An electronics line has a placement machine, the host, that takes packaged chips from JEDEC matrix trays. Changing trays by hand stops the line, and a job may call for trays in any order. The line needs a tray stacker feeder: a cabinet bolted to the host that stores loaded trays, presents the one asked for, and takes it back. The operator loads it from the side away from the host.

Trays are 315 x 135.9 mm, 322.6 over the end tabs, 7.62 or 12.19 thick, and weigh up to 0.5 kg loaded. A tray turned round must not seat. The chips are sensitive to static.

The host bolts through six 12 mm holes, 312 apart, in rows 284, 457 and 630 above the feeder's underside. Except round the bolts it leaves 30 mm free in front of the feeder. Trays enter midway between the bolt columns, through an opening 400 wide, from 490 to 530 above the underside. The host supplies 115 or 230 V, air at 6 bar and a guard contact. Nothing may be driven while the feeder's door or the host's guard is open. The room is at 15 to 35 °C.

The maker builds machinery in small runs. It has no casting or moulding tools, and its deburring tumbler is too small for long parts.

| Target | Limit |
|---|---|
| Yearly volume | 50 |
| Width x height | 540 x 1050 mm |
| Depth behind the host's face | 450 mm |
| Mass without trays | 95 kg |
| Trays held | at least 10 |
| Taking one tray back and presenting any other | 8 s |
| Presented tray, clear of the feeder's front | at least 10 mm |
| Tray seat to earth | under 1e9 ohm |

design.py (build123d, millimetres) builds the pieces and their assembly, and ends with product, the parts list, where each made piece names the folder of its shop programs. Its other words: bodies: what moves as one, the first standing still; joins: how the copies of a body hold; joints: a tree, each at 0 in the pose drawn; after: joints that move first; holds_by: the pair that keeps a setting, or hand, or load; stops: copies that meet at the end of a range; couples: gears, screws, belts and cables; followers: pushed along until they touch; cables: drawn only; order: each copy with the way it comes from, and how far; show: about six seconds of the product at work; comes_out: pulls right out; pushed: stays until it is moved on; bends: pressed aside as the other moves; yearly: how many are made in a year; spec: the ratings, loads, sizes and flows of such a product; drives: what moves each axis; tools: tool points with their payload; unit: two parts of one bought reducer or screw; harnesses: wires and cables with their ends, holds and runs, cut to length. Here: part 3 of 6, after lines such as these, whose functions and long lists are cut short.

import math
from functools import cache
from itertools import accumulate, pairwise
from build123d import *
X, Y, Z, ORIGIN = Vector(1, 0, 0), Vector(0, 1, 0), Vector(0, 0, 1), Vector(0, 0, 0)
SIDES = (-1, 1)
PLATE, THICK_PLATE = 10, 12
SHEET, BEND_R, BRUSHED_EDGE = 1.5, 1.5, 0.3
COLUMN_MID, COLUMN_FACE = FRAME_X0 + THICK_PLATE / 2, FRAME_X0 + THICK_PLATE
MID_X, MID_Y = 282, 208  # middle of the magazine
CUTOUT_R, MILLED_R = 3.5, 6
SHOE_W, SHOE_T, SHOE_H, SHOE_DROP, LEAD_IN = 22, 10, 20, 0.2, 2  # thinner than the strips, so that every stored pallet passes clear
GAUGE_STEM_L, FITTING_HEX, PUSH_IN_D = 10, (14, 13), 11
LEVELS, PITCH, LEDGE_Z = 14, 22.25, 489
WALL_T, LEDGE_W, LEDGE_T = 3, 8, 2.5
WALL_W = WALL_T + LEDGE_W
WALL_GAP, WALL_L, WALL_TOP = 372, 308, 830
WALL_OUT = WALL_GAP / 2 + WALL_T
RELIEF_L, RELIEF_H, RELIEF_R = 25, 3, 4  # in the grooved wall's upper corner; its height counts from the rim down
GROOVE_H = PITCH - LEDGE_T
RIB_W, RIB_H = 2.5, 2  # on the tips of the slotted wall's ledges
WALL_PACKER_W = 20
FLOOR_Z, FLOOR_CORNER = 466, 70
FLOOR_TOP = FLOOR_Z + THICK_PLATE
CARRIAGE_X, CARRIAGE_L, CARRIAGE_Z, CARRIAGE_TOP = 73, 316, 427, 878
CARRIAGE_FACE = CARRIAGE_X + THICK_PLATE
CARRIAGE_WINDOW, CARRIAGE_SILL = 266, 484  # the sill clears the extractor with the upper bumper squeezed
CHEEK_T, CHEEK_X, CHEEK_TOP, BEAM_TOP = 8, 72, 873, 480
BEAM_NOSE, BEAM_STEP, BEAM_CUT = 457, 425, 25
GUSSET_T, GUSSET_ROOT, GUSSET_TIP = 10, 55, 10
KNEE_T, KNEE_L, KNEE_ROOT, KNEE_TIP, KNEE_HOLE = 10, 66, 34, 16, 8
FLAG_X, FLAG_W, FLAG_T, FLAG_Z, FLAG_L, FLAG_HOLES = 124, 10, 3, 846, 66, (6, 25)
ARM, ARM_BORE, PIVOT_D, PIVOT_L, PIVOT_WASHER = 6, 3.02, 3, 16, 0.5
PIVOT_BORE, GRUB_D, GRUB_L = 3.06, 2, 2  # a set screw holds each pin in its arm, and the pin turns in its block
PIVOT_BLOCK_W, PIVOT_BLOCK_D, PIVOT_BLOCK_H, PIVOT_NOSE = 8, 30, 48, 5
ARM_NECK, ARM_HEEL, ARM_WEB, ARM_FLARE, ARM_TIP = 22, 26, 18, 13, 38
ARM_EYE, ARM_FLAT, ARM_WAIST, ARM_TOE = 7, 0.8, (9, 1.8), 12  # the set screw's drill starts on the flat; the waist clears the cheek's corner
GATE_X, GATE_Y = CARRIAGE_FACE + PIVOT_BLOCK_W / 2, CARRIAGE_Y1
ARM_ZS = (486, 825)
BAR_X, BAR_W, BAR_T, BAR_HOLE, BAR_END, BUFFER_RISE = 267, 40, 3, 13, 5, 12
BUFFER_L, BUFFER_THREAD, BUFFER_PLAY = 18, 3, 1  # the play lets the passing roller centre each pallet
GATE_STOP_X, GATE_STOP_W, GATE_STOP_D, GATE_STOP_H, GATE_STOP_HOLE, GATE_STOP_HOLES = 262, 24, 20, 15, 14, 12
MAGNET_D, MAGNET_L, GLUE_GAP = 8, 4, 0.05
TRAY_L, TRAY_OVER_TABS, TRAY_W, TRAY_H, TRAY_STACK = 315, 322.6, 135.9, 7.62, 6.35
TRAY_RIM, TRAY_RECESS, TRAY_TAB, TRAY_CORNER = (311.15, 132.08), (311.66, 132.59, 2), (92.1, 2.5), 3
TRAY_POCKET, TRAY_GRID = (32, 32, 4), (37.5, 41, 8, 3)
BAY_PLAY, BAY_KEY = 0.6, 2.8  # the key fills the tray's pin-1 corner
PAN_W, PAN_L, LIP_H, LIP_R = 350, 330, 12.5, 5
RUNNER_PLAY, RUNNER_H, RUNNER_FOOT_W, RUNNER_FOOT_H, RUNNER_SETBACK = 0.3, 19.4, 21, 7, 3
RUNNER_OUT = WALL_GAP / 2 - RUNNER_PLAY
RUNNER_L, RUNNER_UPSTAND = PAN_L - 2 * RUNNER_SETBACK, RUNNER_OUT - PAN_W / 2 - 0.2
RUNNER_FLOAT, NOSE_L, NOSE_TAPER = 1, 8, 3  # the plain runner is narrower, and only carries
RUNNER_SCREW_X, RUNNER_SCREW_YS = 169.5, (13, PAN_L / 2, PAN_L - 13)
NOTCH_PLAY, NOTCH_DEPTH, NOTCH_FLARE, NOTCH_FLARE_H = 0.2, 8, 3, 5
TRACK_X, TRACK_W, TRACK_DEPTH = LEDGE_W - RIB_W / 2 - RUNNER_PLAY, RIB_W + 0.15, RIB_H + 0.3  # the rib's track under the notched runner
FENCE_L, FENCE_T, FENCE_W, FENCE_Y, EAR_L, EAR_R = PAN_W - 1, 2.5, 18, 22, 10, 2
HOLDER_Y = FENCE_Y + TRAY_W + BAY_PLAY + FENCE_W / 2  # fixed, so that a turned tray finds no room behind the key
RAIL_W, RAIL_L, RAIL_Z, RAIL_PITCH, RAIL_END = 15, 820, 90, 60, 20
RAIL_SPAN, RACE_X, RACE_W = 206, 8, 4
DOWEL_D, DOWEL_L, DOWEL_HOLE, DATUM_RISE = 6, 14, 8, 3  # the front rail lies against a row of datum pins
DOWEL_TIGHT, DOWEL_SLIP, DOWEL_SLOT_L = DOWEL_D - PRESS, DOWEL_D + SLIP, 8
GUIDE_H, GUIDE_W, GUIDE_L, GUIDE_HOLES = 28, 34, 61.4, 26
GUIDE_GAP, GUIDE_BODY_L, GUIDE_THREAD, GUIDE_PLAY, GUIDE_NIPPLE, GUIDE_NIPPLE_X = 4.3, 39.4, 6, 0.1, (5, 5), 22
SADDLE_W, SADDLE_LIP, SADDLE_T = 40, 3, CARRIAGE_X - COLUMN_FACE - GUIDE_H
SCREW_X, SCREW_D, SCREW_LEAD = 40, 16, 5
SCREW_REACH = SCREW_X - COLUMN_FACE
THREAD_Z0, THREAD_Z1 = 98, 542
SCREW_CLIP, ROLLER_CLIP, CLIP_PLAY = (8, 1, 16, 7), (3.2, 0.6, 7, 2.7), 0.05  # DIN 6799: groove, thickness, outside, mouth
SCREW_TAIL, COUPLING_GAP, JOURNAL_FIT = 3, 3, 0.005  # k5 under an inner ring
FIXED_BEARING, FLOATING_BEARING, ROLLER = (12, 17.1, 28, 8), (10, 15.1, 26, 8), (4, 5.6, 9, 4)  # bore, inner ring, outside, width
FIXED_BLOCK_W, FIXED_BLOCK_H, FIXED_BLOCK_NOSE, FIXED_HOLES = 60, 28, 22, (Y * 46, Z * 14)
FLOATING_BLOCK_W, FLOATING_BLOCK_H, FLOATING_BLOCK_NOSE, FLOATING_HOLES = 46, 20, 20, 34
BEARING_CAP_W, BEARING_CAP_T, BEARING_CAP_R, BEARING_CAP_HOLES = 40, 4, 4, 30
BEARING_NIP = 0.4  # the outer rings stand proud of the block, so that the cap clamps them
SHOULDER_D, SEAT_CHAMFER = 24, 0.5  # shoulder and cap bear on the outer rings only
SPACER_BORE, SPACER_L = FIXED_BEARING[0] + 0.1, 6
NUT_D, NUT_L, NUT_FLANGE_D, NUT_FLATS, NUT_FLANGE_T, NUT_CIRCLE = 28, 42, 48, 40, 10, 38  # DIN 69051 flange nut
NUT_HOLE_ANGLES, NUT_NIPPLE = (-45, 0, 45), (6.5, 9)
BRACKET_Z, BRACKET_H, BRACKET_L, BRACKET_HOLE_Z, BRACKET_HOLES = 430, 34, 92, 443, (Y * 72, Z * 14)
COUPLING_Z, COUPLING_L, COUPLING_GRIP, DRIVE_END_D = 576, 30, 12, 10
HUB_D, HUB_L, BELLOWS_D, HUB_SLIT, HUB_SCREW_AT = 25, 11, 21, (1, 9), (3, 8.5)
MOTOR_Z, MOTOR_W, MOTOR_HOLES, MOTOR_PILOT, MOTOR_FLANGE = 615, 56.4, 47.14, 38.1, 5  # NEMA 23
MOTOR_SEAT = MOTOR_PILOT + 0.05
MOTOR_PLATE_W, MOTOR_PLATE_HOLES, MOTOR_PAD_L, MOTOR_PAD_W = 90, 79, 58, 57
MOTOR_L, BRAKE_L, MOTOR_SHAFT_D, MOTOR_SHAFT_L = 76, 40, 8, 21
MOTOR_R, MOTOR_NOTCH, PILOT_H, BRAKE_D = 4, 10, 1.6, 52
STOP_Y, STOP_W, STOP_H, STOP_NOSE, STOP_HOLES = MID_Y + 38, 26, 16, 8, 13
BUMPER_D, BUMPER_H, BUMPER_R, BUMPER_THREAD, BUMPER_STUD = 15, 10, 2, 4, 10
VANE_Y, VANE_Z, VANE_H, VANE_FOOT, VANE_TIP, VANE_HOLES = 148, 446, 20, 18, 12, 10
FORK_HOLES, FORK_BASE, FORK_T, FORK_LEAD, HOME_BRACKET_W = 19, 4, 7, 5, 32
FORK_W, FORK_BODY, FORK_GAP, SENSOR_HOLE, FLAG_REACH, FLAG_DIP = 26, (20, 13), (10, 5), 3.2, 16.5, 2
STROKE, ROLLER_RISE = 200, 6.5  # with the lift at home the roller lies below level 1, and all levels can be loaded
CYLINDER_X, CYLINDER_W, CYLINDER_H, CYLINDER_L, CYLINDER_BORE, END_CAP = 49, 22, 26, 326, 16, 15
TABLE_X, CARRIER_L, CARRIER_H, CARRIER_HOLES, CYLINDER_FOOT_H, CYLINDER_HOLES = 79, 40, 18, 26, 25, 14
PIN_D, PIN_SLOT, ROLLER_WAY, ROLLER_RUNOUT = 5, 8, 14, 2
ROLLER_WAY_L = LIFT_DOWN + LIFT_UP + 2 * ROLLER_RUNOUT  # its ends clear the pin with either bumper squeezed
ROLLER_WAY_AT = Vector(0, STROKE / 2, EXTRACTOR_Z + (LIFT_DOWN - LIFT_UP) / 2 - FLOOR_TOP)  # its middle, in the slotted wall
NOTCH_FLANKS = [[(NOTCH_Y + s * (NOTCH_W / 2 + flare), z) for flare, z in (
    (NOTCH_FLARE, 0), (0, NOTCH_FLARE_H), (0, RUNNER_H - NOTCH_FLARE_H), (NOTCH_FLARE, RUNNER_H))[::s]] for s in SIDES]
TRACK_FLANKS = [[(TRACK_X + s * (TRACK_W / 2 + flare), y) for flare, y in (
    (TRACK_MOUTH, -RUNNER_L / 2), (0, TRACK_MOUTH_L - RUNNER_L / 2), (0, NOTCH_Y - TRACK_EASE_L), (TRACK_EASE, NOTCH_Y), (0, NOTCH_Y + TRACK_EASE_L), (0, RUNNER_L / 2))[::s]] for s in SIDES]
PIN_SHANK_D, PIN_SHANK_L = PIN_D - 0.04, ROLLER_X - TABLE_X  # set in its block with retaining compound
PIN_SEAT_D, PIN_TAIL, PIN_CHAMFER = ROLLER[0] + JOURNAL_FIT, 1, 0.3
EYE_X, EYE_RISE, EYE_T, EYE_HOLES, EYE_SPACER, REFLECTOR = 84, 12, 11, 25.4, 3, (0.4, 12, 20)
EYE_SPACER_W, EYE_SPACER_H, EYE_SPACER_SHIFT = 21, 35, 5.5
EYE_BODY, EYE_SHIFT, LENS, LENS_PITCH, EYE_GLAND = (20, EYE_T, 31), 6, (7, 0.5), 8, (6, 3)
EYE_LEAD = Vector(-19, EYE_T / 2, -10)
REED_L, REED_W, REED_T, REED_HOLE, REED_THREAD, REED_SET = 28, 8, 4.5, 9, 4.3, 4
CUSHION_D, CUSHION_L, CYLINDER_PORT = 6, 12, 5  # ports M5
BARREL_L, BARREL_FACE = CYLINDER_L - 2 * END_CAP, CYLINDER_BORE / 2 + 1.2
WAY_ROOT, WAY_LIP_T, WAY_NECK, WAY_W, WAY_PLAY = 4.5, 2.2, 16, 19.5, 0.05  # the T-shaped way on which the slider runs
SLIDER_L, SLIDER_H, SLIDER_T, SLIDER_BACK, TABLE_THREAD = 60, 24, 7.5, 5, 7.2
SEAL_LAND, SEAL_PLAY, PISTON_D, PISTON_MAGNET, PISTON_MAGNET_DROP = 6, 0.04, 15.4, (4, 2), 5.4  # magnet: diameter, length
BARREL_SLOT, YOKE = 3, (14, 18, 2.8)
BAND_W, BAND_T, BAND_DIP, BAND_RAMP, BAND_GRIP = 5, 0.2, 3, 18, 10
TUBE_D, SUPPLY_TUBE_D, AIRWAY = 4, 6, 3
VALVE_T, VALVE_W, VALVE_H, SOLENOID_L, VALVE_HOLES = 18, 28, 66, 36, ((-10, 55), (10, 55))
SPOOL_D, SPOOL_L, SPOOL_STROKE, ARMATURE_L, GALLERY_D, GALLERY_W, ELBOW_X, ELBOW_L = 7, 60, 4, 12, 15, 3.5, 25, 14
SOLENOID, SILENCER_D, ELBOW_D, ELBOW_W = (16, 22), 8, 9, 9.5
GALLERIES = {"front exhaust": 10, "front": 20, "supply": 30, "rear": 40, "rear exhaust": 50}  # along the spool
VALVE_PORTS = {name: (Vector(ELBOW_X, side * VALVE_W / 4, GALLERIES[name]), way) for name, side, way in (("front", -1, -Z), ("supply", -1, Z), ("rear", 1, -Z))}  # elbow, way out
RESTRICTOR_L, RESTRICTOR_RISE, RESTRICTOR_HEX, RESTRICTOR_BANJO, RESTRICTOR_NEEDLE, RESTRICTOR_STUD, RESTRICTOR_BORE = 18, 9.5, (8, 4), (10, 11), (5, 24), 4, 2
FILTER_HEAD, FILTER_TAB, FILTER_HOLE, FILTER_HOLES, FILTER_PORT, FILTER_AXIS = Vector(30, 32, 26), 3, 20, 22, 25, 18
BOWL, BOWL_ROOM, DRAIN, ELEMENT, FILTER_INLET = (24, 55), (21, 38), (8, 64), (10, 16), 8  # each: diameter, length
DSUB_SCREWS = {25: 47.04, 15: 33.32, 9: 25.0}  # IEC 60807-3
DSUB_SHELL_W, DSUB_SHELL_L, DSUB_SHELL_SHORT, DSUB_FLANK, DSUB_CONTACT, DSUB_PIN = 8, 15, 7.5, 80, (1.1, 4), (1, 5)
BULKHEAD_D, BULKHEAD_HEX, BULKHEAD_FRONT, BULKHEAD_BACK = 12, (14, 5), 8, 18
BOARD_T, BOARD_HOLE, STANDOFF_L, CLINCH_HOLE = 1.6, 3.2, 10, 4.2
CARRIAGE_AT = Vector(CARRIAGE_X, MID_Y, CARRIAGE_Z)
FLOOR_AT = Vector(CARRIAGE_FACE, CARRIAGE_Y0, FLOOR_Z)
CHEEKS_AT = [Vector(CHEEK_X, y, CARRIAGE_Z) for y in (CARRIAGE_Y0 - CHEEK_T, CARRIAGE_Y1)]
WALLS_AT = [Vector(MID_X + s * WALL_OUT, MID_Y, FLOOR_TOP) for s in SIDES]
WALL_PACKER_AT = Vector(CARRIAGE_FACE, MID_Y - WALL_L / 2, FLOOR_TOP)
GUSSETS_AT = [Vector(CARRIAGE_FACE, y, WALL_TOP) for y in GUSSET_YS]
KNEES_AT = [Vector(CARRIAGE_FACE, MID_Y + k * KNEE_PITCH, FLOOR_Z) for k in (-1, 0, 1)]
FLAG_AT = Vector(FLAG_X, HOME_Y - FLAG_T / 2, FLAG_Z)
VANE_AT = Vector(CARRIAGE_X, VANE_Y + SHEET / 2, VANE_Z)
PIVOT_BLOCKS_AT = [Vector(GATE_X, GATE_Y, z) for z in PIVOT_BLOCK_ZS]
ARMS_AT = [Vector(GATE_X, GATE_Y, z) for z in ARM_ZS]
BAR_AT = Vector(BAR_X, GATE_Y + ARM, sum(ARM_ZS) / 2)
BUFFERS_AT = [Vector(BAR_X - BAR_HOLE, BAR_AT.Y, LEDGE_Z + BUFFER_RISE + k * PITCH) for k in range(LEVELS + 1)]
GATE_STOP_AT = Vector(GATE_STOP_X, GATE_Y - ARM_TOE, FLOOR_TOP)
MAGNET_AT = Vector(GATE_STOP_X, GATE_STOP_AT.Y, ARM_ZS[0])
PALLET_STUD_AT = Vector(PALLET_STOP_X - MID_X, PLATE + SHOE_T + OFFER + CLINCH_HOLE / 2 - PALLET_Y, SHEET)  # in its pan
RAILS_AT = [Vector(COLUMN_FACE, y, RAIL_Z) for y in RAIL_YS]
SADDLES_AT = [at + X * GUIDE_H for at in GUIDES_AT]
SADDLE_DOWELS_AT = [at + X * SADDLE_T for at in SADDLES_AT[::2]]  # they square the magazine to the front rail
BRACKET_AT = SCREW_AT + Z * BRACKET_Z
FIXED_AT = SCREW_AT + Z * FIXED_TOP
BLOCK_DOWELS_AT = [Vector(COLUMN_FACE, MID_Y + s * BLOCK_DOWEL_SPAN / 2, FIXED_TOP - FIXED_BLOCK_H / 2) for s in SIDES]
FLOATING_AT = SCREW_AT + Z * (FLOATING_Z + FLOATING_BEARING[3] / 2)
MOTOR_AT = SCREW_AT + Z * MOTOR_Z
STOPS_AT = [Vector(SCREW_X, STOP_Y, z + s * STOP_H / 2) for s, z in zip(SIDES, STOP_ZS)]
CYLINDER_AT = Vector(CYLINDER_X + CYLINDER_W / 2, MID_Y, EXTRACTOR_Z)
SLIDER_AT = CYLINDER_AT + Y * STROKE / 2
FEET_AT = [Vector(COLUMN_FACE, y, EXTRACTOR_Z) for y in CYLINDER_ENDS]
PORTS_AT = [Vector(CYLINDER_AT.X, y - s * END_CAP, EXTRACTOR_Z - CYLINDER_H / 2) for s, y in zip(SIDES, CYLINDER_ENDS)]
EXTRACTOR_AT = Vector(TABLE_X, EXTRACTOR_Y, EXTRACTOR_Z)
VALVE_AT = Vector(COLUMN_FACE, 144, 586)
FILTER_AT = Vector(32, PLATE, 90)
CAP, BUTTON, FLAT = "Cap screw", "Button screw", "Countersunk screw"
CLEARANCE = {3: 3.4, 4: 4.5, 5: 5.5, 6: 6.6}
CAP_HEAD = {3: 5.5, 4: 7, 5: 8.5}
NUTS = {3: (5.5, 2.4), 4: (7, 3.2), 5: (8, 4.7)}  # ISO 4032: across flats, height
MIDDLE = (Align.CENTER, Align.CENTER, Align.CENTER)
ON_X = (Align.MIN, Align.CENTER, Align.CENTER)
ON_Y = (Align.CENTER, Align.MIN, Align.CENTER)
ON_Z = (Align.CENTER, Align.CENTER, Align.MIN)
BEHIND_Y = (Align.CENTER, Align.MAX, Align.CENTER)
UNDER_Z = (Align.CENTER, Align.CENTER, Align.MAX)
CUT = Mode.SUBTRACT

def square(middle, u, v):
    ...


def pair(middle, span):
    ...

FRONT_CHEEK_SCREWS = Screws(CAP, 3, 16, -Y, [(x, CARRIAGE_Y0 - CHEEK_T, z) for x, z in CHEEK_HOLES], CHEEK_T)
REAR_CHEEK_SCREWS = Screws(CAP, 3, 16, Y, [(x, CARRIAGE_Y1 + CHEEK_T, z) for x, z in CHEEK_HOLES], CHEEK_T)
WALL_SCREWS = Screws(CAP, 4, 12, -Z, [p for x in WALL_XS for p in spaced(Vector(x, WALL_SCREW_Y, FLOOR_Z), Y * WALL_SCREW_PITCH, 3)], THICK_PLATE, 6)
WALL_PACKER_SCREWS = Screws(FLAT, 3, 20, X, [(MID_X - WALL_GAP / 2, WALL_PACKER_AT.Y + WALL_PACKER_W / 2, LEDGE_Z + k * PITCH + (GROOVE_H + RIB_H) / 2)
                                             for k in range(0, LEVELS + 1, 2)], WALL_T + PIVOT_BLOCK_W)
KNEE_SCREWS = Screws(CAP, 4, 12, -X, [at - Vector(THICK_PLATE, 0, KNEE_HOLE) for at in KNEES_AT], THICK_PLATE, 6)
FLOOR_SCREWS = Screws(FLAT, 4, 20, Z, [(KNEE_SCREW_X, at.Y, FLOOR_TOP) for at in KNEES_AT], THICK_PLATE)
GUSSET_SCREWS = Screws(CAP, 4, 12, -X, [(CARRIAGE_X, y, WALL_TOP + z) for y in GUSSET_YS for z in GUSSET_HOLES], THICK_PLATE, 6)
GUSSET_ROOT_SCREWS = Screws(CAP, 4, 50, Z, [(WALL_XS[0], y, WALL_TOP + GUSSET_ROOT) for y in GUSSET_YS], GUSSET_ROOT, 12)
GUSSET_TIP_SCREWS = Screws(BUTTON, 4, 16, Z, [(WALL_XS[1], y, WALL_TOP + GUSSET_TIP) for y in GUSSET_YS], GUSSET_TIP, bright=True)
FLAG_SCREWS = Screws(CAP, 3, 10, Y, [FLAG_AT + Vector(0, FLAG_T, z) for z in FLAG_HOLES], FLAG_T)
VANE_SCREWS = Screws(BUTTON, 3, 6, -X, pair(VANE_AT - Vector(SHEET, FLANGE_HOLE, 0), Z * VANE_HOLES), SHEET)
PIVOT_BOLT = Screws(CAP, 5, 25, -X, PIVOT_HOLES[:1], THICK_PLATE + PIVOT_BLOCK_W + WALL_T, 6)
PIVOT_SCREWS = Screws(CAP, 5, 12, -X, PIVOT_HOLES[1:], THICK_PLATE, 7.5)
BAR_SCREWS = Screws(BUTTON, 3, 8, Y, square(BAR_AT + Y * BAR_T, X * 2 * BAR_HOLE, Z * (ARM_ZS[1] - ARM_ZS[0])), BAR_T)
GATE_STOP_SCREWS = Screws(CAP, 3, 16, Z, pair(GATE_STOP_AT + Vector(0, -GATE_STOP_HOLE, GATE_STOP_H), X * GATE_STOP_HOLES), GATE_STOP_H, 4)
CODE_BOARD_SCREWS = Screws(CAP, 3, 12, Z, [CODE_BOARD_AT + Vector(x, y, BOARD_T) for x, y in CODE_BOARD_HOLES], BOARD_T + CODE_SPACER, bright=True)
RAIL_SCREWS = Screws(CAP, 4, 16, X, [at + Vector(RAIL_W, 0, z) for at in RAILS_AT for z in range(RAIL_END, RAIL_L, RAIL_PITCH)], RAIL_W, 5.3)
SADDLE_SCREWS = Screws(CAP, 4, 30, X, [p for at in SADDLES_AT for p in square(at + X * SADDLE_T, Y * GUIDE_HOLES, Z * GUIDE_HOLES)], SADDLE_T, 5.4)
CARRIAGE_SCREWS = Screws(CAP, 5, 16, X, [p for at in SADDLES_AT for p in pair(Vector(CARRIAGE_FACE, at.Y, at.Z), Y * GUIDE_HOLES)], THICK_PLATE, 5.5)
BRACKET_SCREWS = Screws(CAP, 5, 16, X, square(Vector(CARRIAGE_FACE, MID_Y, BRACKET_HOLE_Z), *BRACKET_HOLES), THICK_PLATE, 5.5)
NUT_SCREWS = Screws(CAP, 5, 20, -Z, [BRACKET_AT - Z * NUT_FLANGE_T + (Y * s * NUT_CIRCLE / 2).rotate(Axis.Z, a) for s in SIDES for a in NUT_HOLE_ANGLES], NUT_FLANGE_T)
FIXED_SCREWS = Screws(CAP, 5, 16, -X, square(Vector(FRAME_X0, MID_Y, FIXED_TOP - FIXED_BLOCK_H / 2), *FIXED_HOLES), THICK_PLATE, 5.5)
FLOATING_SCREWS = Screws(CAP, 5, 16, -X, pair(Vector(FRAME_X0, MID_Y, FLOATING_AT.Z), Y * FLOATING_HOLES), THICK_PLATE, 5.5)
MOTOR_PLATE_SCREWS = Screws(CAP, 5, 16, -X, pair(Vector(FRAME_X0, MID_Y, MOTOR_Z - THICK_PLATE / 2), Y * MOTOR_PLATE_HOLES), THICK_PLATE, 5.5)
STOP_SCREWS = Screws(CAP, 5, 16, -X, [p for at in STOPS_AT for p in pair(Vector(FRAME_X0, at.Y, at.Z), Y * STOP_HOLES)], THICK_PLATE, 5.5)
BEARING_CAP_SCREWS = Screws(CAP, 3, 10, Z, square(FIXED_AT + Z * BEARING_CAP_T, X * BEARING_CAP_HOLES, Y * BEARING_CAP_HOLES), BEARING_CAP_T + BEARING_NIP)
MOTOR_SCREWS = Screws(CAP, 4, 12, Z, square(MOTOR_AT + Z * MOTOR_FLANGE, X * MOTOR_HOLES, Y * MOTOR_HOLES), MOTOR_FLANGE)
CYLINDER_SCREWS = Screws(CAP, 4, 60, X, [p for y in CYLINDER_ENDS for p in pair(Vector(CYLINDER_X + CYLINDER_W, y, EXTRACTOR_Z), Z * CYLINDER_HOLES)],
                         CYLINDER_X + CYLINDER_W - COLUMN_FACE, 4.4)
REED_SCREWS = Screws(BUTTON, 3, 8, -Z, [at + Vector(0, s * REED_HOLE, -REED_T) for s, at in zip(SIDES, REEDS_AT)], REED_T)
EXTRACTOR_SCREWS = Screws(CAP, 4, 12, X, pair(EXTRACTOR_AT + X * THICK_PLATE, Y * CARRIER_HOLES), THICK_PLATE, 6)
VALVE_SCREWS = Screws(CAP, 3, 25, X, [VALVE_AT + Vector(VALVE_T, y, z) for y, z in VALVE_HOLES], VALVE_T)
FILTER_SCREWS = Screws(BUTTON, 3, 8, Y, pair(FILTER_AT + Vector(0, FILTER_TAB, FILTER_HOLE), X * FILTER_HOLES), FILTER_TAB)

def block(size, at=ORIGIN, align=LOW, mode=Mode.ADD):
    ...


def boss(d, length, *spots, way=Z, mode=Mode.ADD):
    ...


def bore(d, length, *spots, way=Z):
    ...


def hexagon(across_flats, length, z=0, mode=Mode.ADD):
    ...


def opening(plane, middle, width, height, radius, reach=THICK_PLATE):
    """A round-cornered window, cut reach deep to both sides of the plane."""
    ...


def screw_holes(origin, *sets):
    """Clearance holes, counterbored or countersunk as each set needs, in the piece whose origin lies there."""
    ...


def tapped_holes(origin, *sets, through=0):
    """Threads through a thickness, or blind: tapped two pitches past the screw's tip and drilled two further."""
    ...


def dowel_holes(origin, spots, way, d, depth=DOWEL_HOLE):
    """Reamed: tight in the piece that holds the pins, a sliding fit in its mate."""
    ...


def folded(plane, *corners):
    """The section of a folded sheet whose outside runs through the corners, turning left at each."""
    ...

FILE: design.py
# Magazine


def make_carriage_plate():
    with BuildPart() as plate:
        block((THICK_PLATE, CARRIAGE_L, CARRIAGE_TOP - CARRIAGE_Z), Y * -CARRIAGE_L / 2)
        opening(Plane.YZ, (0, (CARRIAGE_SILL + WALL_TOP) / 2 - CARRIAGE_Z), CARRIAGE_WINDOW, WALL_TOP - CARRIAGE_SILL, MILLED_R)  # the extractor works through it
        screw_holes(CARRIAGE_AT, CARRIAGE_SCREWS, BRACKET_SCREWS, KNEE_SCREWS, GUSSET_SCREWS, PIVOT_BOLT, PIVOT_SCREWS)
        tapped_holes(CARRIAGE_AT, FRONT_CHEEK_SCREWS, REAR_CHEEK_SCREWS, VANE_SCREWS)
        tapped_holes(CARRIAGE_AT, WALL_PACKER_SCREWS, through=THICK_PLATE)
        dowel_holes(CARRIAGE_AT, SADDLE_DOWELS_AT, X, DOWEL_TIGHT, THICK_PLATE)
    return plate.part


def make_magazine_floor():
    width = MID_X + WALL_OUT - CARRIAGE_FACE
    with BuildPart() as floor:
        with BuildSketch():
            Polygon((0, 0), (width, 0), (width, CARRIAGE_L - FLOOR_CORNER), (BEAM_NOSE - CARRIAGE_FACE, CARRIAGE_L), (0, CARRIAGE_L), align=None)
        extrude(amount=THICK_PLATE)
        screw_holes(FLOOR_AT, WALL_SCREWS, FLOOR_SCREWS)
        tapped_holes(FLOOR_AT, FRONT_CHEEK_SCREWS, REAR_CHEEK_SCREWS, GATE_STOP_SCREWS, CODE_BOARD_SCREWS)
    return floor.part


def make_floor_knee():
    """Ties the middle of the floor to the carriage plate, between the cheeks"""
    with BuildPart() as knee:
        with BuildSketch(Plane.XZ):
            Polygon((0, 0), (0, -KNEE_ROOT), (KNEE_TIP, -KNEE_ROOT), (KNEE_L, -KNEE_TIP), (KNEE_L, 0), align=None)
        extrude(amount=KNEE_T / 2, both=True)
        tapped_holes(KNEES_AT[0], KNEE_SCREWS, FLOOR_SCREWS)
    return knee.part


def make_cheek():
    nose, step, upright = BEAM_NOSE - CHEEK_X, BEAM_STEP - CHEEK_X, CARRIAGE_FACE - CHEEK_X
    under, beam, top = FLOOR_Z - CARRIAGE_Z, BEAM_TOP - CARRIAGE_Z, CHEEK_TOP - CARRIAGE_Z
    with BuildPart() as cheek:
        with BuildSketch(Plane.XZ):
            Polygon((0, 0), (step - BEAM_CUT, 0), (step, BEAM_CUT), (step, under), (nose, under), (nose, beam), (upright, beam), (upright, top), (0, top), align=None)
        extrude(amount=-CHEEK_T)
        screw_holes(CHEEKS_AT[1], REAR_CHEEK_SCREWS)
    return cheek.part


def magazine_wall(side):
    """A grooved wall: 1 at the window; -1 at the drive bay, slotted for the extractor."""
    at, height = WALLS_AT[side > 0], WALL_TOP - FLOOR_TOP
    ledges = [LEDGE_Z - FLOOR_TOP + k * PITCH for k in range(LEVELS + 1)]
    rim = height - ledges[-1] - GROOVE_H
    with BuildPart() as wall:
        block((WALL_W, WALL_L, height), X * -side * WALL_W / 2, ON_Z)
        block((LEDGE_W, WALL_L, GROOVE_H), [(-side * (WALL_T + LEDGE_W / 2), 0, z) for z in ledges], ON_Z, CUT)
        if side < 0:  # a rib guides each pallet right beside the roller, and refuses one that comes back to front
            block((RIB_W, WALL_L / 2 + ROLLER_WAY_AT.Y, RIB_H), [(WALL_W - RIB_W, -WALL_L / 2, z) for z in ledges[1:]])
            with BuildSketch(Plane.YZ):
                with Locations([(0, z + ROLLER_RISE) for z in ledges[1:]]):
                    SlotCenterToCenter(STROKE, PIN_SLOT)
                with Locations((ROLLER_WAY_AT.Y, ROLLER_WAY_AT.Z)):
                    SlotCenterToCenter(ROLLER_WAY_L, ROLLER_WAY, rotation=90)
            extrude(amount=WALL_W, mode=CUT)
            screw_holes(at, WALL_PACKER_SCREWS)
        else:
            opening(Plane.YZ, (WALL_L / 2, height), 2 * RELIEF_L, 2 * (rim + RELIEF_H), RELIEF_R)
        tapped_holes(at, WALL_SCREWS)
        tapped_holes(at, GUSSET_ROOT_SCREWS, GUSSET_TIP_SCREWS, through=rim)
        screw_holes(at, PIVOT_BOLT)
    return wall.part


def make_slotted_wall():
    return magazine_wall(-1)


def make_grooved_wall():
    return magazine_wall(1)


def make_wall_packer():
    """Sets the slotted wall's front end off the carriage plate, as the pivot blocks do its rear end"""
    with BuildPart() as packer:
        block((PIVOT_BLOCK_W, WALL_PACKER_W, WALL_TOP - FLOOR_TOP))
        screw_holes(WALL_PACKER_AT, WALL_PACKER_SCREWS)
    return packer.part


def make_gusset():
    length = MID_X + WALL_OUT - CARRIAGE_FACE
    with BuildPart() as gusset:
        with BuildSketch(Plane.XZ):
            Polygon((0, 0), (length, 0), (length, GUSSET_TIP), (length - WALL_W, GUSSET_TIP), (0, GUSSET_ROOT), align=None)
        extrude(amount=GUSSET_T / 2, both=True)
        screw_holes(GUSSETS_AT[0], GUSSET_ROOT_SCREWS, GUSSET_TIP_SCREWS)
        tapped_holes(GUSSETS_AT[0], GUSSET_SCREWS)
        tapped_holes(GUSSETS_AT[1], FLAG_SCREWS, through=GUSSET_T)
    return gusset.part


def make_home_flag():
    with BuildPart() as flag:
        block((FLAG_W, FLAG_T, FLAG_L), X * -FLAG_W / 2)
        screw_holes(FLAG_AT, FLAG_SCREWS)
    return flag.part


def make_limit_vane():
    with BuildPart() as vane:
        extrude(folded(Plane.XY, (0, -VANE_FOOT), (0, 0), (COLUMN_FACE + VANE_TIP - CARRIAGE_X, 0)), VANE_H / 2, both=True)
        screw_holes(VANE_AT, VANE_SCREWS)
    return vane.part


def make_pivot_block():
    with BuildPart() as pivot:
        block((PIVOT_BLOCK_W, PIVOT_BLOCK_D, PIVOT_BLOCK_H), Y * PIVOT_NOSE, BEHIND_Y)
        bore(PIVOT_BORE, PIVOT_L - ARM + 1, Z * PIVOT_BLOCK_H / 2, way=-Z)
        tapped_holes(PIVOT_BLOCKS_AT[1], PIVOT_SCREWS, through=PIVOT_BLOCK_W)
    return pivot.part


def make_gate_arm():
    """A flat web between a neck that passes the wall's end and a tip that carries the bar."""
    length = BAR_X + BAR_W / 2 - GATE_X
    tip, eye = length - ARM_TIP, ARM_EYE / 2
    with BuildPart() as arm:
        with BuildSketch():
            with BuildLine():
                rim = Polyline((0, -eye), (ARM_NECK, -eye), (ARM_NECK, -ARM_HEEL), (ARM_NECK + ARM_FLARE, -ARM_WEB), (tip - ARM_FLARE, -ARM_WEB), (tip, -ARM_TOE),
                               (length, -ARM_TOE), (length, ARM), (ARM_NECK, ARM), ARM_WAIST, (ARM_FLAT, eye), (0, eye))
                ThreePointArc(rim @ 1, (-eye, 0), rim @ 0)
            make_face()
            fillet(vertices().filter_by_position(Axis.X, ARM_WAIST[0], ARM_NECK), ARM / 2)
        extrude(amount=ARM / 2, both=True)
        Hole(ARM_BORE / 2)
        bore(GRUB_D, ARM, way=Y)
        tapped_holes(ARMS_AT[0], BAR_SCREWS)
    return arm.part


def make_gate_bar():
    with BuildPart() as bar:
        block((BAR_W, BAR_T, ARM_ZS[1] - ARM_ZS[0] + 2 * BAR_END), align=ON_Y)
        screw_holes(BAR_AT, BAR_SCREWS)
        bore(BUFFER_THREAD, BAR_T, *[at - BAR_AT for at in BUFFERS_AT], way=Y)
    return bar.part


def make_gate_buffer():
    with BuildPart() as buffer:
        hexagon(NUTS[BUFFER_THREAD][0], BUFFER_L)
        boss(BUFFER_THREAD, BAR_T, way=-Z)
    return buffer.part


def make_gate_stop():
    with BuildPart() as stop:
        block((GATE_STOP_W, GATE_STOP_D, GATE_STOP_H), Z * GATE_STOP_H / 2, BEHIND_Y)
        bore(MAGNET_D + 2 * GLUE_GAP, MAGNET_L, MAGNET_AT - GATE_STOP_AT, way=-Y)
        screw_holes(GATE_STOP_AT, GATE_STOP_SCREWS)
    return stop.part


# Pallets


def make_pallet_pan():
    with BuildPart() as pan:
        extrude(folded(Plane.YZ, (0, LIP_H), (0, 0), (PAN_L, 0), (PAN_L, LIP_H)), PAN_W / 2, both=True)
        fillet(pan.edges().filter_by(Axis.Y).group_by(Axis.Z)[-1], LIP_R)
        bore(CLEARANCE[3], SHEET, *[p for y in RUNNER_SCREW_YS for p in pair(Y * y, X * 2 * RUNNER_SCREW_X)])
        bore(CLINCH_HOLE, SHEET, PALLET_STUD_AT, way=-Z)
    return pan.part


def nose_tapers(end):
    """The slopes under and over a runner's nose, which lies at that end."""
    return [[(end * (RUNNER_L / 2 - NOSE_L), z), (end * RUNNER_L / 2, z - s * NOSE_TAPER)] for s, z in zip(SIDES, (0, RUNNER_H))]


def pallet_runner(notched):
    """Slides in a wall's groove. The notched one rides on the rib, and its notch, flared above and below, takes the extractor's roller."""
    outside, end = (0, -1) if notched else (RUNNER_FLOAT, 1)
    with BuildPart() as runner:
        with BuildSketch(Plane.XZ):
            Polygon((outside, 0), (RUNNER_FOOT_W, 0), (RUNNER_FOOT_W, RUNNER_FOOT_H), (RUNNER_UPSTAND, RUNNER_FOOT_H), (RUNNER_UPSTAND, RUNNER_H), (outside, RUNNER_H), align=None)
        extrude(amount=RUNNER_L / 2, both=True)
        chamfer(runner.edges().filter_by(Axis.Z).group_by(Axis.X)[0], LEAD_IN)
        for root, tip in nose_tapers(end):
            with BuildSketch(Plane.YZ):
                Polygon(root, tip, (tip[0], root[1]), align=None)
            extrude(amount=RUNNER_FOOT_W, dir=X, mode=CUT)
        bore(3, RUNNER_FOOT_H, *[(RUNNER_OUT - RUNNER_SCREW_X, y - PAN_L / 2, 0) for y in RUNNER_SCREW_YS])  # M3
        if notched:
            for plane, (left, right), depth in ((Plane.YZ, NOTCH_FLANKS, NOTCH_DEPTH), (Plane.XY, TRACK_FLANKS, TRACK_DEPTH)):
                with BuildSketch(plane):
                    Polygon(*left, *right, align=None)
                extrude(amount=depth, mode=CUT)
    return runner.part


def make_notched_runner():
    return pallet_runner(True)


def make_plain_runner():
    return pallet_runner(False)


def tray_bar():
    """A bar whose ears take two corners of the tray: the fence, or the holder. Together they are the JEDEC tray bay."""
    with BuildSketch() as outline:
        with Locations((0, EAR_L / 2)):
            RectangleRounded(FENCE_L, FENCE_W + EAR_L, EAR_R)
        with Locations((0, (FENCE_W + EAR_L) / 2)):
            Rectangle(TRAY_L + BAY_PLAY, EAR_L, mode=CUT)
    extrude(outline.sketch, FENCE_T)


def make_tray_fence():
    with BuildPart() as fence:
        tray_bar()
        with BuildSketch(), Locations((-(TRAY_L + BAY_PLAY) / 2, FENCE_W / 2)):  # a tray that is turned round doesn't seat
            Polygon((0, 0), (BAY_KEY, 0), (0, BAY_KEY), align=None)
        extrude(amount=FENCE_T)
        bore(CLEARANCE[3], FENCE_T, *pair(ORIGIN, X * 2 * RUNNER_SCREW_X))
    return fence.part


def make_tray_holder():
    with BuildPart() as holder:
        tray_bar()
        bore(CLEARANCE[3], FENCE_T, *pair(Y * (HOLDER_Y - RUNNER_SCREW_YS[1]), X * 2 * RUNNER_SCREW_X))
    return holder.part


def make_tray():
    """Thin JEDEC matrix tray with 24 pockets."""
    with BuildPart() as tray:
        block((TRAY_L, TRAY_W, TRAY_STACK), align=ON_Z)
        chamfer(tray.edges().filter_by(Axis.Z).group_by(Axis.X)[0].sort_by(Axis.Y)[0], TRAY_CORNER)  # pin 1
        block((*TRAY_RIM, TRAY_H), align=ON_Z)
        block((TRAY_OVER_TABS, *TRAY_TAB), Z * TRAY_STACK, UNDER_Z)
        block(TRAY_RECESS, align=ON_Z, mode=CUT)
        with Locations(Z * TRAY_H), GridLocations(*TRAY_GRID):
            Box(*TRAY_POCKET, align=UNDER_Z, mode=CUT)
    return tray.part


# Lift drive


def make_rail():
    with BuildPart() as rail:
        block((RAIL_W, RAIL_W, RAIL_L), Y * -RAIL_W / 2)
        block((RACE_W, RACE_W, RAIL_L), pair(X * RACE_X, Y * RAIL_W), ON_Z, CUT)
        screw_holes(RAILS_AT[0], RAIL_SCREWS)
    return rail.part

def make_guide_block():
    with BuildPart() as guide:
        block((GUIDE_H - GUIDE_GAP, GUIDE_W, GUIDE_BODY_L), X * GUIDE_GAP, ON_X)
        block((GUIDE_H - GUIDE_GAP - 1, GUIDE_W - 1, GUIDE_L), X * GUIDE_GAP, ON_X)  # end caps and wipers
        block((RAIL_W + GUIDE_PLAY / 2, RAIL_W + GUIDE_PLAY, GUIDE_L), align=ON_X, mode=CUT)
        block((RACE_W - GUIDE_PLAY, RACE_W - GUIDE_PLAY, GUIDE_L), pair(X * RACE_X, Y * RAIL_W), MIDDLE)
        boss(*GUIDE_NIPPLE, (GUIDE_NIPPLE_X, 0, GUIDE_L / 2))  # for grease
        bore(SADDLE_SCREWS.d, GUIDE_THREAD, *square(X * GUIDE_H, Y * GUIDE_HOLES, Z * GUIDE_HOLES), way=-X)
    return guide.part


def make_saddle():
    """Screwed to its guide block, with its lip against the block's reference side."""
    with BuildPart() as saddle:
        block((SADDLE_T, SADDLE_W, SADDLE_W), align=ON_X)
        block((SADDLE_LIP, (SADDLE_W - GUIDE_W) / 2, SADDLE_W), (-SADDLE_LIP, -SADDLE_W / 2, -SADDLE_W / 2))
        screw_holes(SADDLES_AT[0], SADDLE_SCREWS)
        tapped_holes(SADDLES_AT[0], CARRIAGE_SCREWS)
        dowel_holes(SADDLES_AT[0], SADDLE_DOWELS_AT, -X, DOWEL_D)
    return saddle.part


def clipped_journal(bearing, clip, tail, at, way):
    """A bearing's seat, the groove of its clip, and the tail beyond."""
    groove = clip[1] + CLIP_PLAY
    boss(bearing[0] + JOURNAL_FIT, bearing[3], at, way=way)
    boss(clip[0], groove, at + way * bearing[3], way=way)
    boss(bearing[0] + JOURNAL_FIT, tail, at + way * (bearing[3] + groove), way=way)


def make_ball_screw():
    with BuildPart() as screw:
        boss(SCREW_D, THREAD_Z1 - THREAD_Z0)
        boss(FIXED_BEARING[0], COUPLING_Z - COUPLING_GAP - THREAD_Z0)
        boss(DRIVE_END_D, COUPLING_Z + COUPLING_GRIP - THREAD_Z0)
        clipped_journal(FLOATING_BEARING, SCREW_CLIP, SCREW_TAIL, ORIGIN, -Z)
        ends = screw.edges().filter_by(GeomType.CIRCLE).sort_by(Axis.Z)
        chamfer([ends[0], ends[-1]], 0.5)
    return screw.part


def make_ball_nut():
    with BuildPart() as nut:
        boss(NUT_FLANGE_D, NUT_FLANGE_T, way=-Z)
        block((NUT_FLATS, NUT_FLANGE_D + 2, NUT_FLANGE_T), align=UNDER_Z, mode=Mode.INTERSECT)
        boss(NUT_D - 0.04, NUT_L - NUT_FLANGE_T)
        boss(*NUT_NIPPLE, (NUT_FLATS / 2, 0, -NUT_FLANGE_T / 2), way=X)  # for grease
        Hole(SCREW_D / 2 + 0.05)
        screw_holes(BRACKET_AT, NUT_SCREWS)
    return nut.part


def make_nut_bracket():
    with BuildPart() as bracket:
        block((CARRIAGE_X - SCREW_X + NUT_FLATS / 2, BRACKET_L, BRACKET_H), (-NUT_FLATS / 2, -BRACKET_L / 2, 0))
        Hole(NUT_D / 2)
        chamfer(bracket.edges().filter_by(GeomType.CIRCLE).sort_by(Axis.Z)[0], SEAT_CHAMFER)
        tapped_holes(BRACKET_AT, NUT_SCREWS, BRACKET_SCREWS)
    return bracket.part


def make_fixed_bearing_block():
    """The screw hangs in this block from two angular-contact bearings."""
    with BuildPart() as housing:
        block((SCREW_REACH + FIXED_BLOCK_NOSE, FIXED_BLOCK_W, FIXED_BLOCK_H - BEARING_NIP), (-SCREW_REACH, -FIXED_BLOCK_W / 2, -FIXED_BLOCK_H))
        CounterBoreHole(SHOULDER_D / 2, FIXED_BEARING[2] / 2, 2 * FIXED_BEARING[3])
        chamfer(housing.edges().filter_by(GeomType.CIRCLE).sort_by(Axis.Z)[-1], SEAT_CHAMFER)
        tapped_holes(FIXED_AT, FIXED_SCREWS, BEARING_CAP_SCREWS)
        dowel_holes(FIXED_AT, BLOCK_DOWELS_AT, X, DOWEL_SLIP)
    return housing.part


def make_bearing_cap():
    with BuildPart() as cap:
        with BuildSketch():
            RectangleRounded(BEARING_CAP_W, BEARING_CAP_W, BEARING_CAP_R)
            Circle(SHOULDER_D / 2, mode=CUT)
        extrude(amount=BEARING_CAP_T)
        screw_holes(FIXED_AT, BEARING_CAP_SCREWS)
    return cap.part


def make_bearing_spacer():
    return make_ring(SPACER_BORE, SCREW_D, SPACER_L)


def make_floating_bearing_block():
    with BuildPart() as housing:
        block((SCREW_REACH + FLOATING_BLOCK_NOSE, FLOATING_BLOCK_W, FLOATING_BLOCK_H), X * -SCREW_REACH, ON_X)
        Hole(FLOATING_BEARING[2] / 2)
        chamfer(housing.edges().filter_by(GeomType.CIRCLE).sort_by(Axis.Z)[-1], SEAT_CHAMFER)
        tapped_holes(FLOATING_AT, FLOATING_SCREWS)
    return housing.part


def make_motor_plate():
    with BuildPart() as plate:
        block((SCREW_REACH + MOTOR_PAD_L / 2, MOTOR_PLATE_W, THICK_PLATE), (-SCREW_REACH, 0, -THICK_PLATE / 2), ON_X)
        block((MOTOR_PAD_L, MOTOR_PAD_W, THICK_PLATE), align=UNDER_Z)  # its tongue lies in the column's window
        fillet(plate.edges().filter_by(Axis.Z).group_by(Axis.X)[1].sort_by(Axis.Y)[1:-1], CUTOUT_R)
        Hole(MOTOR_SEAT / 2)
        tapped_holes(MOTOR_AT, MOTOR_SCREWS, through=THICK_PLATE)
        tapped_holes(MOTOR_AT, MOTOR_PLATE_SCREWS)
    return plate.part


def make_motor():
    with BuildPart() as motor:
        block((MOTOR_W, MOTOR_W, MOTOR_L), align=ON_Z)
        fillet(motor.edges().filter_by(Axis.Z), MOTOR_R)
        block((2 * MOTOR_NOTCH, 2 * MOTOR_NOTCH, MOTOR_L), square(Z * MOTOR_FLANGE, X * MOTOR_W, Y * MOTOR_W), ON_Z, CUT)
        boss(BRAKE_D, BRAKE_L, Z * MOTOR_L)
        boss(MOTOR_PILOT, PILOT_H, way=-Z)
        bore(MOTOR_SHAFT_D + 0.1, MOTOR_L + PILOT_H, Z * -PILOT_H)
        screw_holes(MOTOR_AT, MOTOR_SCREWS)
    return motor.part


def make_coupling():
    """Bellows coupling with two slit hubs, each drawn shut by a screw across the slit."""
    seats = pair(Vector(*HUB_SCREW_AT, COUPLING_L / 2), Z * (COUPLING_L - HUB_L))
    slit_w, slit_l = HUB_SLIT
    with BuildPart() as coupling:
        boss(HUB_D, HUB_L, ORIGIN, Z * (COUPLING_L - HUB_L))
        boss(BELLOWS_D, COUPLING_L)
        bore(DRIVE_END_D, COUPLING_GRIP)
        bore(MOTOR_SHAFT_D, COUPLING_L)
        block((slit_w, HUB_D / 2, slit_l), [(0, HUB_D / 4, z) for z in (0, COUPLING_L - slit_l)], ON_Z, CUT)
        bore(CAP_HEAD[3] + 0.5, HUB_D / 2, *seats, way=X)
        add(placed(make_screw(CAP, 3, 8), seats, X))
    return coupling.part


def make_stop_block():
    with BuildPart() as stop:
        block((SCREW_REACH + STOP_NOSE, STOP_W, STOP_H), X * -SCREW_REACH, ON_X)
        Hole(BUMPER_THREAD / 2)
        tapped_holes(STOPS_AT[0], STOP_SCREWS)
    return stop.part


def make_bumper():
    with BuildPart() as bumper:
        boss(BUMPER_D, BUMPER_H)
        fillet(bumper.edges().sort_by(Axis.Z)[-1], BUMPER_R)
        boss(BUMPER_THREAD, BUMPER_STUD, way=-Z)
    return bumper.part


def make_fork_sensor():
    with BuildPart() as sensor:
        block((FORK_BASE, FORK_W, FORK_T), align=ON_X)
        block((*FORK_BODY, FORK_T), align=ON_X)
        block((*FORK_GAP, FORK_T), X * (FORK_BODY[0] - FORK_GAP[0]), ON_X, CUT)
        bore(SENSOR_HOLE, FORK_BASE, *pair(ORIGIN, Y * FORK_HOLES), way=X)
    return sensor.part


# Extractor and air parts


def cylinder_way(length, play=0, mode=Mode.ADD):
    block((BARREL_FACE + play, length, WAY_NECK + 2 * play), align=ON_X, mode=mode)
    block((WAY_LIP_T + 2 * play, length, WAY_W + 2 * play), X * (BARREL_FACE - WAY_LIP_T / 2), MIDDLE, mode)


def sealing_band(middle, play=0, mode=Mode.ADD):
    """The band about a piston at the origin, in a barrel whose middle lies at that y."""
    seat, half, low = CYLINDER_BORE / 2, BARREL_L / 2 + BAND_GRIP, YOKE[1] / 2
    line = [(seat, middle - half), (seat, -low - BAND_RAMP), (seat - BAND_DIP, -low), (seat - BAND_DIP, low), (seat, low + BAND_RAMP), (seat, middle + half)]
    with BuildSketch() as section:
        Polygon(*[(x + play, y) for x, y in line], *[(x - BAND_T - play, y) for x, y in reversed(line)], align=None)
    extrude(section.sketch, BAND_W / 2 + play, both=True, mode=mode)


def make_cylinder():
    """A slotted barrel: the piston's yoke reaches through the slot into the slider, and a steel band seals the slot from inside."""
    with BuildPart() as cylinder:
        Box(CYLINDER_W, CYLINDER_L, CYLINDER_H)
        block((CYLINDER_W, BARREL_L, CYLINDER_H), X * WAY_ROOT, ON_X, CUT)
        cylinder_way(BARREL_L)
        bore(CYLINDER_BORE, BARREL_L, Y * -BARREL_L / 2, way=Y)
        block((BARREL_FACE, BARREL_L, BARREL_SLOT), align=ON_X, mode=CUT)
        block((CYLINDER_BORE / 2, BARREL_L, BAND_W), align=ON_X, mode=CUT)  # the band's seat
        block((BAND_T, BARREL_L + 2 * BAND_GRIP, BAND_W), X * (CYLINDER_BORE / 2 - BAND_T), ON_X, CUT)  # the end caps grip it
        bore(CYLINDER_PORT, CYLINDER_H / 2, *[at - CYLINDER_AT for at in PORTS_AT])
        screw_holes(CYLINDER_AT, CYLINDER_SCREWS)
        tapped_holes(CYLINDER_AT, REED_SCREWS, through=REED_THREAD)
    return cylinder.part


def make_cylinder_band():
    with BuildPart() as band:
        sealing_band(-STROKE / 2)
    return band.part


def make_cylinder_piston():
    """Between its two lip seals it leads the band under its yoke; the cushion spears keep the seals clear of the ports."""
    length = BARREL_L - STROKE
    body = length - 2 * CUSHION_L
    with BuildPart() as piston:
        boss(CUSHION_D, length, Y * -length / 2, way=Y)
        boss(PISTON_D, body, Y * -body / 2, way=Y)
        boss(CYLINDER_BORE - SEAL_PLAY, SEAL_LAND, Y * -body / 2, Y * (body / 2 - SEAL_LAND), way=Y)
        block(YOKE, align=ON_X)
        sealing_band(0, SEAL_PLAY, CUT)
        bore(PISTON_MAGNET[0], PISTON_D / 2, Z * -PISTON_MAGNET_DROP, way=-Z)
    return piston.part


def make_cylinder_slider():
    with BuildPart() as slider:
        block((SLIDER_T, SLIDER_L, SLIDER_H), X * SLIDER_BACK, ON_X)
        block((TABLE_X - CYLINDER_AT.X - SLIDER_BACK, SLIDER_L, CARRIER_H), X * SLIDER_BACK, ON_X)
        cylinder_way(SLIDER_L, WAY_PLAY, CUT)
        block(YOKE, align=ON_X, mode=CUT)
        tapped_holes(SLIDER_AT, EXTRACTOR_SCREWS, through=TABLE_THREAD)
    return slider.part


def make_cylinder_foot():
    with BuildPart() as foot:
        block((CYLINDER_X - COLUMN_FACE, END_CAP, CYLINDER_FOOT_H), align=ON_X)
        screw_holes(FEET_AT[0], CYLINDER_SCREWS)
    return foot.part


def make_extractor_block():
    with BuildPart() as carrier:
        block((THICK_PLATE, CARRIER_L, CARRIER_H), align=ON_X)
        bore(PIN_D, THICK_PLATE, way=X)
        screw_holes(EXTRACTOR_AT, EXTRACTOR_SCREWS)
    return carrier.part


def make_extractor_pin():
    with BuildPart() as pin:
        boss(PIN_SHANK_D, PIN_SHANK_L)
        clipped_journal(ROLLER, ROLLER_CLIP, PIN_TAIL, Z * PIN_SHANK_L, Z)
        ends = pin.edges().filter_by(GeomType.CIRCLE).sort_by(Axis.Z)
        chamfer([ends[0], ends[-1]], PIN_CHAMFER)
    return pin.part


def make_restrictor():
    with BuildPart() as valve:
        hexagon(*RESTRICTOR_HEX)
        boss(*RESTRICTOR_BANJO, Z * RESTRICTOR_HEX[1])
        boss(*RESTRICTOR_NEEDLE)
        boss(CYLINDER_PORT, RESTRICTOR_STUD, way=-Z)
        boss(ELBOW_D, RESTRICTOR_L, Z * RESTRICTOR_RISE, way=X)
        bore(TUBE_D, RESTRICTOR_L, Z * RESTRICTOR_RISE, way=X)
        bore(RESTRICTOR_BORE, RESTRICTOR_RISE + RESTRICTOR_STUD, Z * -RESTRICTOR_STUD)
    return valve.part


def make_reed_switch():
    with BuildPart() as switch:
        block((REED_W, REED_L, REED_T), align=UNDER_Z)
        with BuildSketch(), Locations((0, -REED_HOLE)):
            SlotCenterToCenter(REED_SET, SENSOR_HOLE, rotation=90)
        extrude(amount=-REED_T, mode=CUT)
    return switch.part


def make_valve():
    """5/3 valve with both solenoids at its lower end, three push-in elbows and two silencers."""
    axis = X * VALVE_T / 2
    exhausts = [axis + Z * z for name, z in GALLERIES.items() if name not in VALVE_PORTS]
    with BuildPart() as valve:
        block((VALVE_T, VALVE_W, VALVE_H), axis, ON_Z)
        block((*SOLENOID, SOLENOID_L), axis, UNDER_Z)
        boss(SILENCER_D, VALVE_W, *exhausts, way=Y)
        bore(AIRWAY, VALVE_W, *exhausts, way=Y)
        for elbow, way in VALVE_PORTS.values():
            block((2 * (ELBOW_X - VALVE_T), ELBOW_W, ELBOW_W), elbow, MIDDLE)
            boss(ELBOW_D, ELBOW_L, elbow, way=way)
            bore(TUBE_D, ELBOW_L + TUBE_D / 2, elbow + way * ELBOW_L, way=-way)
            bore(AIRWAY, ELBOW_X - axis.X + AIRWAY, elbow, way=-X)
        bore(SPOOL_D, ARMATURE_L + SPOOL_L + SPOOL_STROKE, axis - Z * ARMATURE_L)
        bore(GALLERY_D, GALLERY_W, *[axis + Z * (z - GALLERY_W / 2) for z in GALLERIES.values()])
        screw_holes(VALVE_AT, VALVE_SCREWS)
    return valve.part


def make_valve_spool():
    """Unpowered, its springs centre it: the supply is shut and both ends of the cylinder are vented. Up it offers the pallet, down it draws it in."""
    land = SPOOL_D - SEAL_PLAY
    with BuildPart() as spool:
        boss(AIRWAY, SPOOL_L)
        boss(land, ARMATURE_L + SPOOL_STROKE, Z * -ARMATURE_L)
        boss(land, GALLERY_W, *[Z * (GALLERIES[port] - (s * SPOOL_STROKE + GALLERY_W) / 2) for s, port in zip(SIDES, ("front", "rear"))])
        boss(land, SPOOL_STROKE, Z * SPOOL_L, way=-Z)
    return spool.part


def make_air_filter():
    axis = Y * FILTER_AXIS
    neck = axis - Z * FILTER_HEAD.Z / 2
    with BuildPart() as air_filter:
        block(FILTER_HEAD, align=ON_Y)
        block((FILTER_HEAD.X, FILTER_TAB, FILTER_HEAD.Z), Z * FILTER_HEAD.Z / 2, ON_Y)
        boss(*BOWL, axis, way=-Z)
        boss(*DRAIN, axis, way=-Z)
        bore(*BOWL_ROOM, neck, way=-Z)
        boss(*ELEMENT, neck, way=-Z)
        block((ELEMENT[0], AIRWAY, ELEMENT[0]), neck - Z * ELEMENT[1] / 2, MIDDLE, CUT)  # slits open the element to its middle
        for way, tube in ((Y, SUPPLY_TUBE_D), (Z, TUBE_D)):
            boss(tube + 6, FILTER_PORT, axis, way=way)
        bore(SUPPLY_TUBE_D, FILTER_PORT, axis + Y * ELEMENT[0] / 2, way=Y)
        bore(TUBE_D, FILTER_HEAD.Z / 2, axis + Y * FILTER_INLET, way=-Z)  # down into the bowl
        bore(TUBE_D, 2 * FILTER_PORT, axis + Z * FILTER_PORT, way=-Z)
        screw_holes(FILTER_AT, FILTER_SCREWS)
    return air_filter.part


def make_bulkhead_union():
    with BuildPart() as union:
        hexagon(*BULKHEAD_HEX)
        boss(PUSH_IN_D, BULKHEAD_FRONT)
        boss(BULKHEAD_D, BULKHEAD_BACK, way=-Z)
        Hole(SUPPLY_TUBE_D / 2)
    return union.part


def make_photo_eye():
    with BuildPart() as sensor:
        block(EYE_BODY, X * -EYE_SHIFT, ON_Y)
        boss(*LENS, *pair(Vector(EYE_BODY[0] / 2 - EYE_SHIFT, EYE_T / 2), Z * LENS_PITCH), way=X)
        boss(*EYE_GLAND, EYE_LEAD, way=X)
        bore(SENSOR_HOLE, EYE_T, *pair(ORIGIN, Z * EYE_HOLES), way=Y)
    return sensor.part


def make_reflector():
    """Returns the slot eye's beam from the far end of the slot."""
    with BuildPart() as tape:
        block(REFLECTOR, align=ON_Y)
    return tape.part


def make_sensor_spacer():
    with BuildPart() as spacer:
        block((EYE_SPACER_W, EYE_SPACER, EYE_SPACER_H), X * -EYE_SPACER_SHIFT, ON_Y)
        bore(CLEARANCE[3], EYE_SPACER, *pair(ORIGIN, Z * EYE_HOLES), way=Y)
    return spacer.part


# Electrics


def d_shell(plane, pins, grow=0):
    """The outline of a D-sub shell, long along the plane's x."""
    with BuildSketch(plane) as outline:
        Trapezoid(DSUB_SCREWS[pins] - DSUB_SHELL_SHORT + 2 * grow, DSUB_SHELL_W + 2 * grow, DSUB_FLANK)
        fillet(outline.vertices(), 2 + grow)
    return outline.sketch
